Subject: Open racks for our network rooms

Hello,

We fit out server and network rooms in office buildings. The rooms are locked, dry and air-conditioned, so we don't need doors or panels. We need a floor-standing four-post open frame rack for 19-inch equipment, 4,000 a year, in black.

Equipment, panels and hole spacing follow EIA-310, with 44 units of height. We use cage nuts in 9.5 mm square holes; the ones we stock grip sheet of 1.7 to 2.7 mm. Our slide rails need 740 mm between the front and rear mounting faces, within 2.5 mm. We also hang cable managers beside the equipment, on the same cage nuts.

Racks stand in rows on 600 mm floor tiles and are bolted to each other, so the width is 600 mm, within 3 mm. Cable ladders hang at 2,350 mm, and the rack must stay under them. Overall depth, with everything that sticks out, may be 850 mm at most. Air and cables must pass freely on all four sides.

Each rack carries up to 800 kg, standing still, shared over the four posts through rails fixed front and rear. We want half as much again in hand before anything yields or buckles. People lean on racks: 200 N sideways or front to back at the top must not shift a joint or bend anything for good. Our installers bolt every rack down with M12 floor anchors before loading it.

Many of our buildings have only small lifts. The rack has to arrive in a carton no longer than 2.4 m and no wider than 400 mm, weigh no more than 50 kg, and be put up on site by two people with hand tools.

Every metal part of the frame must be connected to the building's earth, with 0.1 ohm at most from any of them to the earth point. We bring the wire, with an M6 lug.

Regards,
Facilities projects

# The design

**What the room and the lift fix**

EIA-310 settles much of the front view: 44 units of 44.45 make 1,955.8 mm, the hole columns stand 465.1 apart, and at least 450 must stay clear between the posts. In a 600 mm width that leaves 75 mm a side for the post's face. The 800 kg asked for is 7.85 kN. I rate the frame higher, at 907 kg, which is 8.9 kN, or 2,225 N a post.

The carton decides how the frame comes apart. Two welded side frames joined by bolted beams would halve the site joints, but each is 740 mm wide and the carton may be 400. So everything is bolted: four posts, four end beams across the front and rear, and four side braces running in depth. Four posts side by side take about 300 mm.

Diagonals would be the easy way to stop sway. Across the front and rear they block the equipment, and across the sides they block cables and air. The corners must therefore be stiff in both directions, with all the bracing at floor and roof. I allow 87.1 mm at each end for these joints, which gives 1,955.8 + 2 × 87.1 = 2,130 mm of height.

**One sheet thickness**

The cage nuts grip 2.7 mm at most, and the M10 clinch nuts that I want in the corners need sheet of 2.3 or more. The common gauge between them is 2.5, and I use it for all members. With 80 µm of black powder on each side it measures 2.66. The square holes are punched at 9.6 and come down to 9.44. The material is galvanised steel, listed as DX51D and ordered in the structural grade S280GD + Z100, which yields at 280 MPa.

**A post with a step in its side**

A plain angle would carry the weight. But the side braces must be screwed to it from outside, and 5.5 mm heads on both sides would make the rack 611 wide. So the post's side wall runs back 63 mm, steps in by 17.5, and goes on as a lip to 98 mm behind the mounting face. The brace lies inside the lip and its screw heads sit in the recess, 12 mm within the rack's side. The step and lip also stiffen the post.

The section has about 457 mm². Equipment hangs on the hole column, well off the post's centroid. If a post's whole share hung at one height, the section through the square holes would see 2,225 × 50.6 / 2,440 + 2,225 / 409 = 52 MPa. For bending buckling I take twice the post's length, because the frame can sway: π² × 210,000 × 150,000 / 4,250² = 17 kN, over seven times the load. That takes no account of the holes, or of twisting, which matters in an open section.

The post is alike about mid-height, so one part serves all four corners. A second column of squares, 23.5 mm in from the side, clears the 482.6 mm panels and takes the cable managers. Every seventh place there has three round holes instead. Six 10 mm holes in the side wall join racks into a row.

**Corners that hold without diagonals**

The end beam is an angle lapped on the outside of the posts' faces. Behind the faces it would save only 5 mm of depth, since the screw heads would still stand out, and it would lie in the way of the brace's tab. Its 66 mm flange passes under the post, which stands on it with side wall and step. That foot is about 168 mm², so it bears at 13 MPa. Face and lip are cut back 3 mm there, which lets the face clear the beam's bend.

Each lap has two M10 screws. At 50 N m a screw pulls about 50 / (0.2 × 0.010) = 25 kN, and at a friction of 0.15 it holds 3.75 kN. The beam's screws stand on a diagonal, 59.9 apart, and hold 225 N m. If one face alone takes the 200 N push, a corner sees 200 × 2.065 / 4 = 103 N m. Weight hung low on the posts can add up to 2,225 × 0.0506 = 113 N m, 216 in all. A 62 mm web would have room for screws 40.3 apart, which hold 151 N m, and the loaded joint would slip onto its pegs. So the web is 85 high and stops 2.1 short of the panels. The brace's screws are 52 apart and hold 195 N m. Front to back the push brings 102 and the weight up to 2,225 × 0.034 = 76 N m, 178 in all; screws 42 apart would hold only 157. I check both at 250 N too, on an empty rack: 129 and 127 N m, still held.

Screws in 11 mm holes don't square a frame. Two half-sheared pegs on each end of the beam, 6 mm in holes of 6.2, set the opening and the angle. On the brace a peg enters the lip and a tab enters the post's face, 89 mm further forward, which gives a long lever. If friction were lost, a beam peg would carry 103 / 0.055 = 1.9 kN on an empty rack, or 209 MPa of bearing on 6 × 1.5 mm. On a loaded one it would be 216 / 0.055 = 3.9 kN, or 436 MPa, which could dent the hole, so the screws' torque matters.

**Anchors and earth**

Each end beam has two 16 mm holes, for the M12 anchors below and for cable tray bolts above. They lie 28 mm from the web. I ask for 50 × 50 × 5 plate washers: their edge comes within 3 mm of the web, where a plain 24 mm washer would leave 16 mm of flange to bend.

Powder insulates, so the laps, screw seats, threads and post feet are masked, and the zinc protects them. Each tightened screw then bonds its two members, zinc on zinc. Each brace has an M6 stud with a toothed washer and nut for the earth lug.

**Making 16,000 of each member a year**

The posts come to 34 km a year with three long bends each, which is work for a roll line, not a press brake. Rolling asks for one section all along, so everything that varies is punched in the flat strip first. Holes and ends are cut in one press, which keeps the peg holes true to the foot. End beams and side braces are short and come from progressive dies, which also make the pegs. The nuts and studs are clinched in before powder coating.

Bought parts are 32 M10 × 16 button-head screws of class 10.9 with one T50 socket size, 32 clinch nuts, and four sets of earth stud, washer and nut.

**Putting it up**

Two people lay out a post, enter the tabs and then the pegs of two braces, and screw them on. The second post completes a side frame. The front bottom beam is anchored to the floor, and both side frames are stood on it and screwed to it. The rear bottom beam follows and is anchored too, then come the two top beams. A sheet in the carton gives this order. All screws get 50 N m from a torque wrench.

**Check against the brief**

- 44 units, EIA-310: met for the holes. The opening is 450.85 − 0.16 of coat − 0.2 of peg play = 450.49 at the pegs. The 0.49 left has to cover punching and the straightness of the rolled posts, so the opening at mid-height is to be tested.
- Cage nuts: to be tested. The nominal 2.66 leaves only 0.04 to spare, which thick powder or strip on the high side would use up. So the strip must be ordered at 2.5 at most, with its tolerance downward to the clinch nuts' 2.3, and the powder kept to 100 µm a side.
- Mounting faces: met at the braces' pegs, where 0.16 of coat and 0.2 of play use little of the 2.5 allowed. At mid-height the posts' straightness counts too, and the distance is to be measured there.
- Cable managers: met, by the second hole column.
- Width and joining in rows: met, 600.2 with coat, where 603 is allowed.
- Height: met, 2,130 under ladders at 2,350.
- Depth: met, 745 over the beams and 756 over the screw heads, of 850 at most.
- Open sides: met; nothing crosses between the end joints.
- 800 kg with a margin of 1.5: met on stress, with 68 MPa at 1,200 kg. Twisting of the posts is to be tested under the same load.
- 200 N at the top: met on an empty rack, with 103 N m against 225 sideways and 102 against 195 front to back. On a loaded one it isn't shown: 216 against 225 and 178 against 195 leave little to spare, and rest on an assumed friction. So the loaded rack is to be tested, and the screws must move further apart if a joint slips. Nothing yields: in the post the push adds 103,000 / 2,440 = 42 MPa, 94 in all, and the end beam sees about (103,000 + 113,000) / 3,370 = 64 MPa at a screw hole.
- M12 anchors: met, with the plate washers. Under plain washers the flange would flex more.
- Carton, mass and hand tools: met; the longest piece is 2,125 for a carton of 2,400, the posts take 300 of its 400 mm width, and the rack weighs 43.6 kg, which leaves 6.4 for packing.
- 0.1 ohm: to be tested.

Some weak spots remain. Peg play lets the frame lean 0.2 / 55 × 2,065 = 7.5 mm sideways, so it must be plumbed before tightening. Empty and unanchored, it tips at about 428 × 300 / 2,130 = 60 N at the top. That could bring it down on an installer, so the front bottom beam is anchored before the side frames are stood on it, and the rear one before the top beams go on; one person holds the frame until then. It must not be tilted when loaded: at 10 degrees I estimate 260 N m at a bottom corner, still to be tested, and the joint would slip through its play onto the pegs.

design.py (build123d, millimetres) builds the pieces and their assembly, and ends with product, the parts list, where each made piece names the folder of its shop programs. Its other words: bodies: what moves as one, the first standing still; joins: how the copies of a body hold; order: each copy with the way it comes from, and how far; stands: false if it is held, hung or bolted down; mounted: what a wall, door or bench holds; carries: the load of its use; yearly: how many are made in a year; spec: the ratings, loads, sizes and flows of such a product.

FILE: design.py
"""Four-post open frame rack, 44U: four posts, four end beams and four side braces, screwed together."""
from build123d import *


WIDTH, HEIGHT, MOUNT_DEPTH = 600, 2130, 740
T = 2.5  # sheet of all members
BEND_R = 2.5  # inside radius of all bends
CORNER_R = 3

# Mounting faces: EIA-310, 19 inch
U, UNITS = 44.45, 44
HOLE_PITCH = 15.875  # from the middle hole of a unit to the other two
HOLE_SPAN = 465.1
OPENING = 450.85  # 450 at least is left after the coat and the play of the pegs
SQUARE = 9.6  # for cage nuts that grip 1.7 to 2.7: the coat brings it within the standard's 9.5

# Post; "in" is measured from the rack's side, "back" from the mounting face, "up" from the floor
POST_L = HEIGHT - 2 * T  # it stands on the bottom beam's flange, and the top beam's lies on it
FACE = (WIDTH - OPENING) / 2
SIDE, STEP, POST_DEPTH = 63, 17.5, 98
MOUNT_IN = (WIDTH - HOLE_SPAN) / 2
NOTCH, NOTCH_R = 3, 1.5  # face and lip are cut back: the post clears the beam's bend, and bears with side wall and step
FOOT_FROM, FOOT_TO = T + BEND_R + NOTCH_R, SIDE + BEND_R + NOTCH_R  # back
ACCESSORY_IN, ACCESSORY_PLACES, GROUP_EVERY = 23.5, 42, 7  # a square a unit; each seventh is three round holes
GROUP_MID_D, GROUP_END_D = 7, 5.5
BRACKET_IN, BRACKET_D, BRACKET_Z = 13, 5, (447.5, 511)  # either way from mid-height
BAYING_BACK, BAYING_D, BAYING_Z = 36, 10, (25, 610, 960)  # for bolting racks into a row

# Frame joints: pegs and tabs square the corners; screws tightened to 50 N m clamp them, and bond the members, zinc on zinc
SCREW_D, SCREW_L, SCREW_HOLE = 10, 16, 11
HEAD_D, HEAD_H = 17.5, 5.5
NUT_D, NUT_H, NUT_HOLE, NUT_SHANK = 17.35, 7.5, 14, 2.2  # a clinch nut behind each screw
BEAM_SCREWS = [(32, 19), (60, 72)]  # in, up; far enough apart to hold a loaded rack's corner by friction
BEAM_PEGS = [(60, 16), (14, 46)]  # in, up
PEG_D, PEG_H = 6, 1.5  # half-sheared
PLAY = 0.2  # of pegs and tabs in the post
PEG_HOLE = PEG_D + PLAY

# End beam
BEAM_L, BEAM_H, BEAM_FLANGE = 589, 85, 66  # the web stops 2 mm short of the panels
EAR_FROM = T + BEND_R + NOTCH_R  # from here on the flange has the rack's full width, and is the posts' foot
SLOT_SPAN, SLOT_W = 393, 6
SLOTS = [(46, 13.5), (12, 24.5)]  # length, up
# Above for cable tray bolts; below for M12 floor anchors, each on a 50 x 50 x 5 plate washer that holds the flange down up to its bend
ANCHOR_SPAN, ANCHOR_BACK, ANCHOR_D = 257, 28, 16

# Side brace
BRACE_L, BRACE_H, BRACE_FLANGE = 712, 84, 25
BRACE_BACK, BRACE_PITCH = 78, 52  # the two screws at each end
BRACE_GAP = 1  # over the beams' flanges
BRACE_UP = T + BRACE_GAP + BRACE_H / 2
BRACE_SPAN = MOUNT_DEPTH - 2 * BRACE_BACK
BRACE_PEG_BACK = 90  # a peg in the post's lip
BRACE_PEG_SPAN = MOUNT_DEPTH - 2 * BRACE_PEG_BACK
TAB_W, TAB_L, TAB_R, TAB_UP, TAB_BACK = 10, 5, 0.5, 35.5, 0.4  # a tab in the post's face, behind the beam
TAB_SLOT_W, TAB_SLOT_IN = 5, 22  # wide enough for the tab to enter before the peg does
STUD_D, STUD_L = 6, 16  # an earth stud between the screws at one end, size
WASHER_BORE, WASHER_D, WASHER_T = 6.4, 11, 0.7  # toothed, under the earth wire's lug

ON_BASE = (Align.CENTER, Align.CENTER, Align.MIN)


def both_ways(sizes):
    return [way * size for size in sizes for way in (-1, 1)]


def row(count, pitch):
    return [(i - (count - 1) / 2) * pitch for i in range(count)]


def both_ends(places):
    """(in, up) at the floor and at the roof, as (in, z) from mid-height."""
    return [(inward, z) for inward, up in places for z in both_ways([HEIGHT / 2 - up])]


def both_sides(places):
    """(in, up) at the left and at the right, as (x, up) from the middle."""
    return [(x, up) for inward, up in places for x in both_ways([WIDTH / 2 - inward])]


# The post's holes, by height from its middle
MOUNT_Z = [z + dz for z in row(UNITS, U) for dz in (-HOLE_PITCH, 0, HOLE_PITCH)]
GROUP_Z = row(ACCESSORY_PLACES // GROUP_EVERY, GROUP_EVERY * U)
ACCESSORY_Z = [z + dz for z in GROUP_Z for dz in row(GROUP_EVERY, U) if dz]
BRACE_Z = both_ways([HEIGHT / 2 - BRACE_UP])
LIP_Z = [z + dz for z in BRACE_Z for dz in row(2, BRACE_PITCH)]
TAB_SLOTS = both_ends([(TAB_SLOT_IN, TAB_UP)])
FACE_HOLES = {  # diameter: (in, z)
    GROUP_MID_D: [(ACCESSORY_IN, z) for z in GROUP_Z],
    GROUP_END_D: [(ACCESSORY_IN, z + dz) for z in GROUP_Z for dz in row(2, U)],
    BRACKET_D: [(BRACKET_IN, z) for z in both_ways(BRACKET_Z)],
    PEG_HOLE: both_ends(BEAM_PEGS),
    NUT_HOLE: both_ends(BEAM_SCREWS),
}
LIP_HOLES = {  # diameter: (back, z)
    SCREW_HOLE: [(BRACE_BACK, z) for z in LIP_Z],
    PEG_HOLE: [(BRACE_PEG_BACK, z) for z in BRACE_Z],
}

# The brace's tab widens at 45 degrees toward its root: (y, z) from the brace's middle
TAB_TIP = MOUNT_DEPTH / 2 - TAB_BACK
TAB_FLARE = TAB_TIP - TAB_L - BRACE_L / 2
TAB_EDGE = [(BRACE_L / 2, TAB_W / 2 + TAB_FLARE), (TAB_TIP - TAB_L, TAB_W / 2), (TAB_TIP, TAB_W / 2)]
TAB = [(y, TAB_UP - BRACE_UP + way * dz) for way in (1, -1) for y, dz in TAB_EDGE[::way]]


def folded(*points):
    """The section of a sheet that is bent along this middle line."""
    with BuildSketch() as section:
        with BuildLine():
            FilletPolyline(*points, radius=BEND_R + T / 2)
        trace(line_width=T)
    return section.sketch


def across_sheet(part, axis, at):
    """The short edges through the sheet, along one axis, that pass a test of their middle."""
    return [e for e in part.edges().filter_by(axis) if abs(e.length - T) < 0.01 and at(e.center())]


def make_post():
    """Origin: the outer corner at mid-height; the mounting face is y = 0. Alike at both ends, it fits every corner."""
    face = Plane(origin=(0, 0, 0), x_dir=(-1, 0, 0), z_dir=(0, 1, 0))  # sketch: in, z
    half = T / 2
    section = folded((-FACE, half), (-half, half), (-half, SIDE - half), (-STEP - half, SIDE - half), (-STEP - half, POST_DEPTH))
    with BuildPart() as post:
        extrude(section, amount=POST_L / 2, both=True)
        with BuildSketch(Plane.YZ):  # notches
            with GridLocations(0, POST_L, 1, 2):
                RectangleRounded(2 * FOOT_FROM, 2 * NOTCH, NOTCH_R)
                with Locations((POST_DEPTH, 0)):
                    RectangleRounded(2 * (POST_DEPTH - FOOT_TO), 2 * NOTCH, NOTCH_R)
        extrude(amount=-FACE, mode=Mode.SUBTRACT)
        fillet(across_sheet(post, Axis.Y, lambda p: p.X < -FACE + T) + across_sheet(post, Axis.X, lambda p: p.Y > POST_DEPTH - T), CORNER_R)
        with BuildSketch(face):
            with Locations([(MOUNT_IN, z) for z in MOUNT_Z] + [(ACCESSORY_IN, z) for z in ACCESSORY_Z]):
                Rectangle(SQUARE, SQUARE)
            with Locations(TAB_SLOTS):
                Rectangle(TAB_SLOT_W, TAB_W + PLAY)
            for d, places in FACE_HOLES.items():
                with Locations(places):
                    Circle(d / 2)
        extrude(amount=T, mode=Mode.SUBTRACT)
        with BuildSketch(Plane.YZ):  # side wall and lip
            with Locations([(BAYING_BACK, z) for z in both_ways(BAYING_Z)]):
                Circle(BAYING_D / 2)
            for d, places in LIP_HOLES.items():
                with Locations(places):
                    Circle(d / 2)
        extrude(amount=-(STEP + T), mode=Mode.SUBTRACT)
    return post.part


def make_end_beam():
    """Origin: the middle of the outer corner; the web's outside is y = 0, the flange's z = 0."""
    web = Plane.XZ  # sketch: x, up
    half = T / 2
    section = Plane.YZ * folded((half, BEAM_H), (half, half), (BEAM_FLANGE, half))
    with BuildPart() as beam:
        extrude(section, amount=WIDTH / 2, both=True)
        with BuildSketch():  # the web is shorter than the flange
            with GridLocations(WIDTH, 0, 2, 1):
                RectangleRounded(WIDTH - BEAM_L, 2 * EAR_FROM, NOTCH_R)
        extrude(amount=BEAM_H, mode=Mode.SUBTRACT)
        fillet(across_sheet(beam, Axis.Y, lambda p: p.Z > BEAM_H - T) + across_sheet(beam, Axis.Z, lambda p: abs(p.X) > WIDTH / 2 - T), CORNER_R)
        with BuildSketch(web):
            with Locations(both_sides(BEAM_SCREWS)):
                Circle(SCREW_HOLE / 2)
            for length, up in SLOTS:
                with Locations([(x, up) for x in row(2, SLOT_SPAN)]):
                    SlotOverall(length, SLOT_W)
        extrude(amount=-T, mode=Mode.SUBTRACT)
        with BuildSketch(web) as peg_sketch:  # half-shears: a peg inside, a pit outside
            with Locations(both_sides(BEAM_PEGS)):
                Circle(PEG_D / 2)
        extrude(amount=-(T + PEG_H))
        extrude(peg_sketch.sketch, amount=-PEG_H, mode=Mode.SUBTRACT)
        with Locations([(x, T + ANCHOR_BACK, T) for x in row(2, ANCHOR_SPAN)]):
            Hole(ANCHOR_D / 2, T)
    return beam.part


def make_side_brace():
    """Origin: the middle of the web's outside, which is x = 0; the channel opens toward -x."""
    half, rim = T / 2, (BRACE_H - T) / 2
    section = Plane.XZ * folded((-BRACE_FLANGE, rim), (-half, rim), (-half, -rim), (-BRACE_FLANGE, -rim))
    with BuildPart() as brace:
        extrude(section, amount=BRACE_L / 2, both=True)
        fillet(across_sheet(brace, Axis.Z, lambda p: p.X < -BRACE_FLANGE + T), CORNER_R)
        with BuildSketch(Plane.YZ) as tabs:
            Polygon(*TAB, align=None)
            fillet(tabs.vertices().group_by(Axis.X)[-1], TAB_R)
            mirror(about=Plane.YZ)
        extrude(amount=T, dir=(-1, 0, 0))
        with BuildSketch(Plane.YZ.offset(-T)) as peg_sketch:  # half-shears: a peg outside, a pit inside
            with GridLocations(BRACE_PEG_SPAN, 0, 2, 1):
                Circle(PEG_D / 2)
        extrude(amount=T + PEG_H)
        extrude(peg_sketch.sketch, amount=PEG_H, mode=Mode.SUBTRACT)
        with BuildSketch(Plane.YZ):
            with GridLocations(BRACE_SPAN, BRACE_PITCH, 2, 2):
                Circle(NUT_HOLE / 2)
            with Locations((BRACE_SPAN / 2, 0)):
                Circle(STUD_D / 2)
        extrude(amount=-T, mode=Mode.SUBTRACT)
    return brace.part


def make_screw():
    """ISO 7380 M10 button head, with the T50 socket of ISO 10664."""
    rim_h, top_d = 0.8, 7
    socket_d, socket_core, lobe_r, socket_depth = 8.95, 6.45, 1.8, 3.1
    with BuildPart() as screw:
        with BuildSketch(Plane.XZ):
            with BuildLine():
                Polyline((top_d / 2, HEAD_H), (0, HEAD_H), (0, -SCREW_L), (SCREW_D / 2, -SCREW_L), (SCREW_D / 2, 0), (HEAD_D / 2, 0), (HEAD_D / 2, rim_h))
                RadiusArc((HEAD_D / 2, rim_h), (top_d / 2, HEAD_H), -SCREW_D)
            make_face()
        revolve(axis=Axis.Z)
        with BuildSketch(Plane.XY.offset(HEAD_H)):
            Circle(socket_d / 2)
            with PolarLocations(socket_core / 2 + lobe_r, 6):
                Circle(lobe_r, mode=Mode.SUBTRACT)
        extrude(amount=-socket_depth, mode=Mode.SUBTRACT)
    return screw.part


def make_clinch_nut():
    """Self-clinching nut M10: it lies flat on the sheet, with its shank in the hole."""
    with BuildPart() as nut:  # without the knurl and undercut that the sheet flows into
        Cylinder(NUT_D / 2, NUT_H, align=ON_BASE)
        with BuildSketch():
            Circle(NUT_HOLE / 2)
        extrude(amount=-NUT_SHANK)
        Hole(SCREW_D / 2)
    return nut.part


def make_earth_washer():
    """DIN 6797 toothed washer."""
    with BuildPart() as washer:  # flat as tightened, without its teeth
        Cylinder(WASHER_D / 2, WASHER_T, align=ON_BASE)
        Hole(WASHER_BORE / 2)
    return washer.part


def make_earth_stud():
    """Flush-head self-clinching stud."""
    with BuildPart() as stud:  # without the head that is clinched into the sheet
        Cylinder(STUD_D / 2, STUD_L, align=ON_BASE)
    return stud.part


def make_earth_nut():
    """ISO 4032 M6."""
    flats, height = 10, 5.2
    with BuildPart() as nut:
        with BuildSketch():
            RegularPolygon(flats / 2, 6, major_radius=False)
            Circle(STUD_D / 2, mode=Mode.SUBTRACT)
        extrude(amount=height)
    return nut.part


# Each member is placed once about the rack's centre, and turned into its four places
TURNS = [Pos(0, 0, HEIGHT / 2) * Rot(*angles) for angles in ((0, 0, 0), (0, 180, 0), (0, 0, 180), (180, 0, 0))]
FLOOR, FRONT, LIP_X = -HEIGHT / 2, -MOUNT_DEPTH / 2, WIDTH / 2 - STEP
BEAM_SEATS = [turn * Pos(x, FRONT - T, FLOOR + up) * Rot(90, 0, 0) for turn in TURNS for x, up in both_sides(BEAM_SCREWS)]
LIP_SEATS = [turn * Pos(LIP_X, FRONT + BRACE_BACK, z) * Rot(0, 90, 0) for turn in TURNS for z in LIP_Z]
POST_NUT_SEATS = [turn * Pos(WIDTH / 2 - inward, FRONT + T, z) * Rot(-90, 0, 0) for turn in TURNS for inward, z in both_ends(BEAM_SCREWS)]
BRACE_NUT_SEATS = [turn * Pos(LIP_X - 2 * T, y, FLOOR + BRACE_UP + dz) * Rot(0, -90, 0)
                   for turn in TURNS for y in row(2, BRACE_SPAN) for dz in row(2, BRACE_PITCH)]
STUD_SEATS = [turn * Pos(LIP_X - T, BRACE_SPAN / 2, FLOOR + BRACE_UP) * Rot(0, -90, 0) for turn in TURNS]

if __name__ == "__main__":
    post, end_beam, side_brace = make_post(), make_end_beam(), make_side_brace()
    screw, clinch_nut = make_screw(), make_clinch_nut()
    stud, washer, nut = make_earth_stud(), make_earth_washer(), make_earth_nut()
    assembly = Compound(children=[
        *[turn * Pos(WIDTH / 2, FRONT, 0) * post for turn in TURNS],  # Post
        *[turn * Pos(0, FRONT - T, FLOOR) * end_beam for turn in TURNS],  # End beam
        *[turn * Pos(LIP_X - T, 0, FLOOR + BRACE_UP) * side_brace for turn in TURNS],  # Side brace
        *[seat * clinch_nut for seat in POST_NUT_SEATS],  # Post clinch nut
        *[seat * clinch_nut for seat in BRACE_NUT_SEATS],  # Brace clinch nut
        *[seat * screw for seat in BEAM_SEATS],  # Beam screw
        *[seat * screw for seat in LIP_SEATS],  # Brace screw
        *[seat * stud for seat in STUD_SEATS],  # Earth stud
        *[seat * Pos(0, 0, T) * washer for seat in STUD_SEATS],  # Earth washer
        *[seat * Pos(0, 0, T + WASHER_T) * nut for seat in STUD_SEATS],  # Earth nut
    ])


def put(names, way, travel=30):
    return {"put": names, "from": way, "travel": travel}


def copies(name, *members):
    """The four screws or nuts of each of these members."""
    return [f"{name}-{4 * (member - 1) + i}" for member in members for i in (1, 2, 3, 4)]


def post_group(n, behind):
    """A post as it leaves the factory, with its nuts."""
    return {"group": f"post {n}", "steps": [{"put": [f"Post-{n}"]}, put(copies("Post clinch nut", n), [0, behind, 0], 10)]}


def brace_group(n, side):
    """A brace as it leaves the factory, with its nuts and earth stud."""
    inward = [-side, 0, 0]
    return {"group": f"brace {n}", "steps": [
        {"put": [f"Side brace-{n}"]}, put(copies("Brace clinch nut", n), inward), put([f"Earth stud-{n}"], [side, 0, 0]),
        put([f"Earth washer-{n}"], inward), put([f"Earth nut-{n}"], inward)]}


def side_group(name, side, front, rear):
    """Two posts and the two braces of the same numbers. At each corner the tab goes in first, then the peg, then the screws."""
    outward, clear = [side, 0, 0], side * (PEG_H + PLAY)
    return {"group": name, "steps": [
        {"put": [f"@post {front}"]},
        *[{"put": [f"@brace {n}"], "path": [[-clear, 0, 0], [0, 120, 0]]} for n in (front, rear)],
        put(copies("Brace screw", front), outward),
        {"put": [f"@post {rear}"], "path": [[clear, 0, 0], [0, 120, 0]]},
        put(copies("Brace screw", rear), outward)]}


POWDER = "#35363b paint"  # black powder coat, which also covers the clinch nuts
MATERIAL = "galvanised steel DX51D"  # ordered in the structural grade S280GD + Z100, which yields at 280 MPa
STEEL = {"material": MATERIAL, "finish": POWDER}
SCREW = {"bought": "ISO7380 M10x16 class 10.9 hexalobular T50 black zinc plated", "finish": "blackened steel"}
CLINCH_NUT = {"bought": "self-clinching nut M10 for sheet from 2.3, zinc plated", "material": "case-hardening steel 16MnCr5", "finish": POWDER, "grams": 10,
              "threads": [{"male": False, "d": SCREW_D, "pitch": 1.5, "from": [0, 0, NUT_H], "to": [0, 0, -NUT_SHANK]}]}
MEMBERS = (1, 2, 3, 4)
product = {
    "name": "Four-post open frame rack, 44U",
    "yearly": 4000,
    "pieces": {
        "Post": {"folder": "post", **STEEL},
        "End beam": {"folder": "end_beam", **STEEL},
        "Side brace": {"folder": "side_brace", **STEEL},
        "Post clinch nut": CLINCH_NUT,
        "Brace clinch nut": CLINCH_NUT,
        "Beam screw": SCREW,
        "Brace screw": SCREW,
        "Earth stud": {"bought": "STUD M6x16", "finish": "zinc steel"},
        "Earth washer": {"bought": "toothed lock washer DIN 6797 A M6", "material": "spring steel", "finish": "zinc steel", "grams": 0.3},
        "Earth nut": {"bought": "ISO4032 M6", "finish": "zinc steel"},
    },
    "bodies": {"frame": ["Post-1"]},
    "joins": [[f"Earth stud-{n}", f"Side brace-{n}", "press"] for n in MEMBERS]  # studs and nuts are clinched in before coating
    + [[nut, f"Post-{n}", "press"] for n in MEMBERS for nut in copies("Post clinch nut", n)]
    + [[nut, f"Side brace-{n}", "press"] for n in MEMBERS for nut in copies("Brace clinch nut", n)],
    "order": [
        post_group(1, 1), post_group(2, 1), post_group(3, -1), post_group(4, -1),
        brace_group(1, 1), brace_group(4, 1), brace_group(2, -1), brace_group(3, -1),
        side_group("right side", 1, 1, 4), side_group("left side", -1, 2, 3),
        {"put": ["End beam-1"]},
        put(["@right side"], [0, 1, 0], 80), put(copies("Beam screw", 1)[1::2], [0, -1, 0]),
        put(["@left side"], [0, 1, 0], 80), put(copies("Beam screw", 1)[::2], [0, -1, 0]),
        put(["End beam-3"], [0, 1, 0], 80), put(copies("Beam screw", 3), [0, 1, 0]),
        put(["End beam-2"], [0, -1, 0], 80), put(copies("Beam screw", 2), [0, -1, 0]),
        put(["End beam-4"], [0, 1, 0], 80), put(copies("Beam screw", 4), [0, 1, 0]),
    ],
    "carries": [{"on": ["Post-1", "Post-2", "Post-3", "Post-4"], "newtons": 8900}],  # through the mounting holes
    "stands": False, "mounted": ["End beam-1", "End beam-3"],  # the front one is anchored before the side frames stand on it, the rear one before the top beams go on; anchors and plate washers are the installer's
    "spec": {"size": [WIDTH, MOUNT_DEPTH + 2 * (T + HEAD_H), HEIGHT], "grams": 43600, "rated_kg": 907, "mates": [["Post-1", "rack 19 posts"]],
             "loads": [{"on": "End beam-2", "newtons": 250, "way": [1, 0, 0]}, {"on": "Side brace-2", "newtons": 250, "way": [0, 1, 0]}]},
}
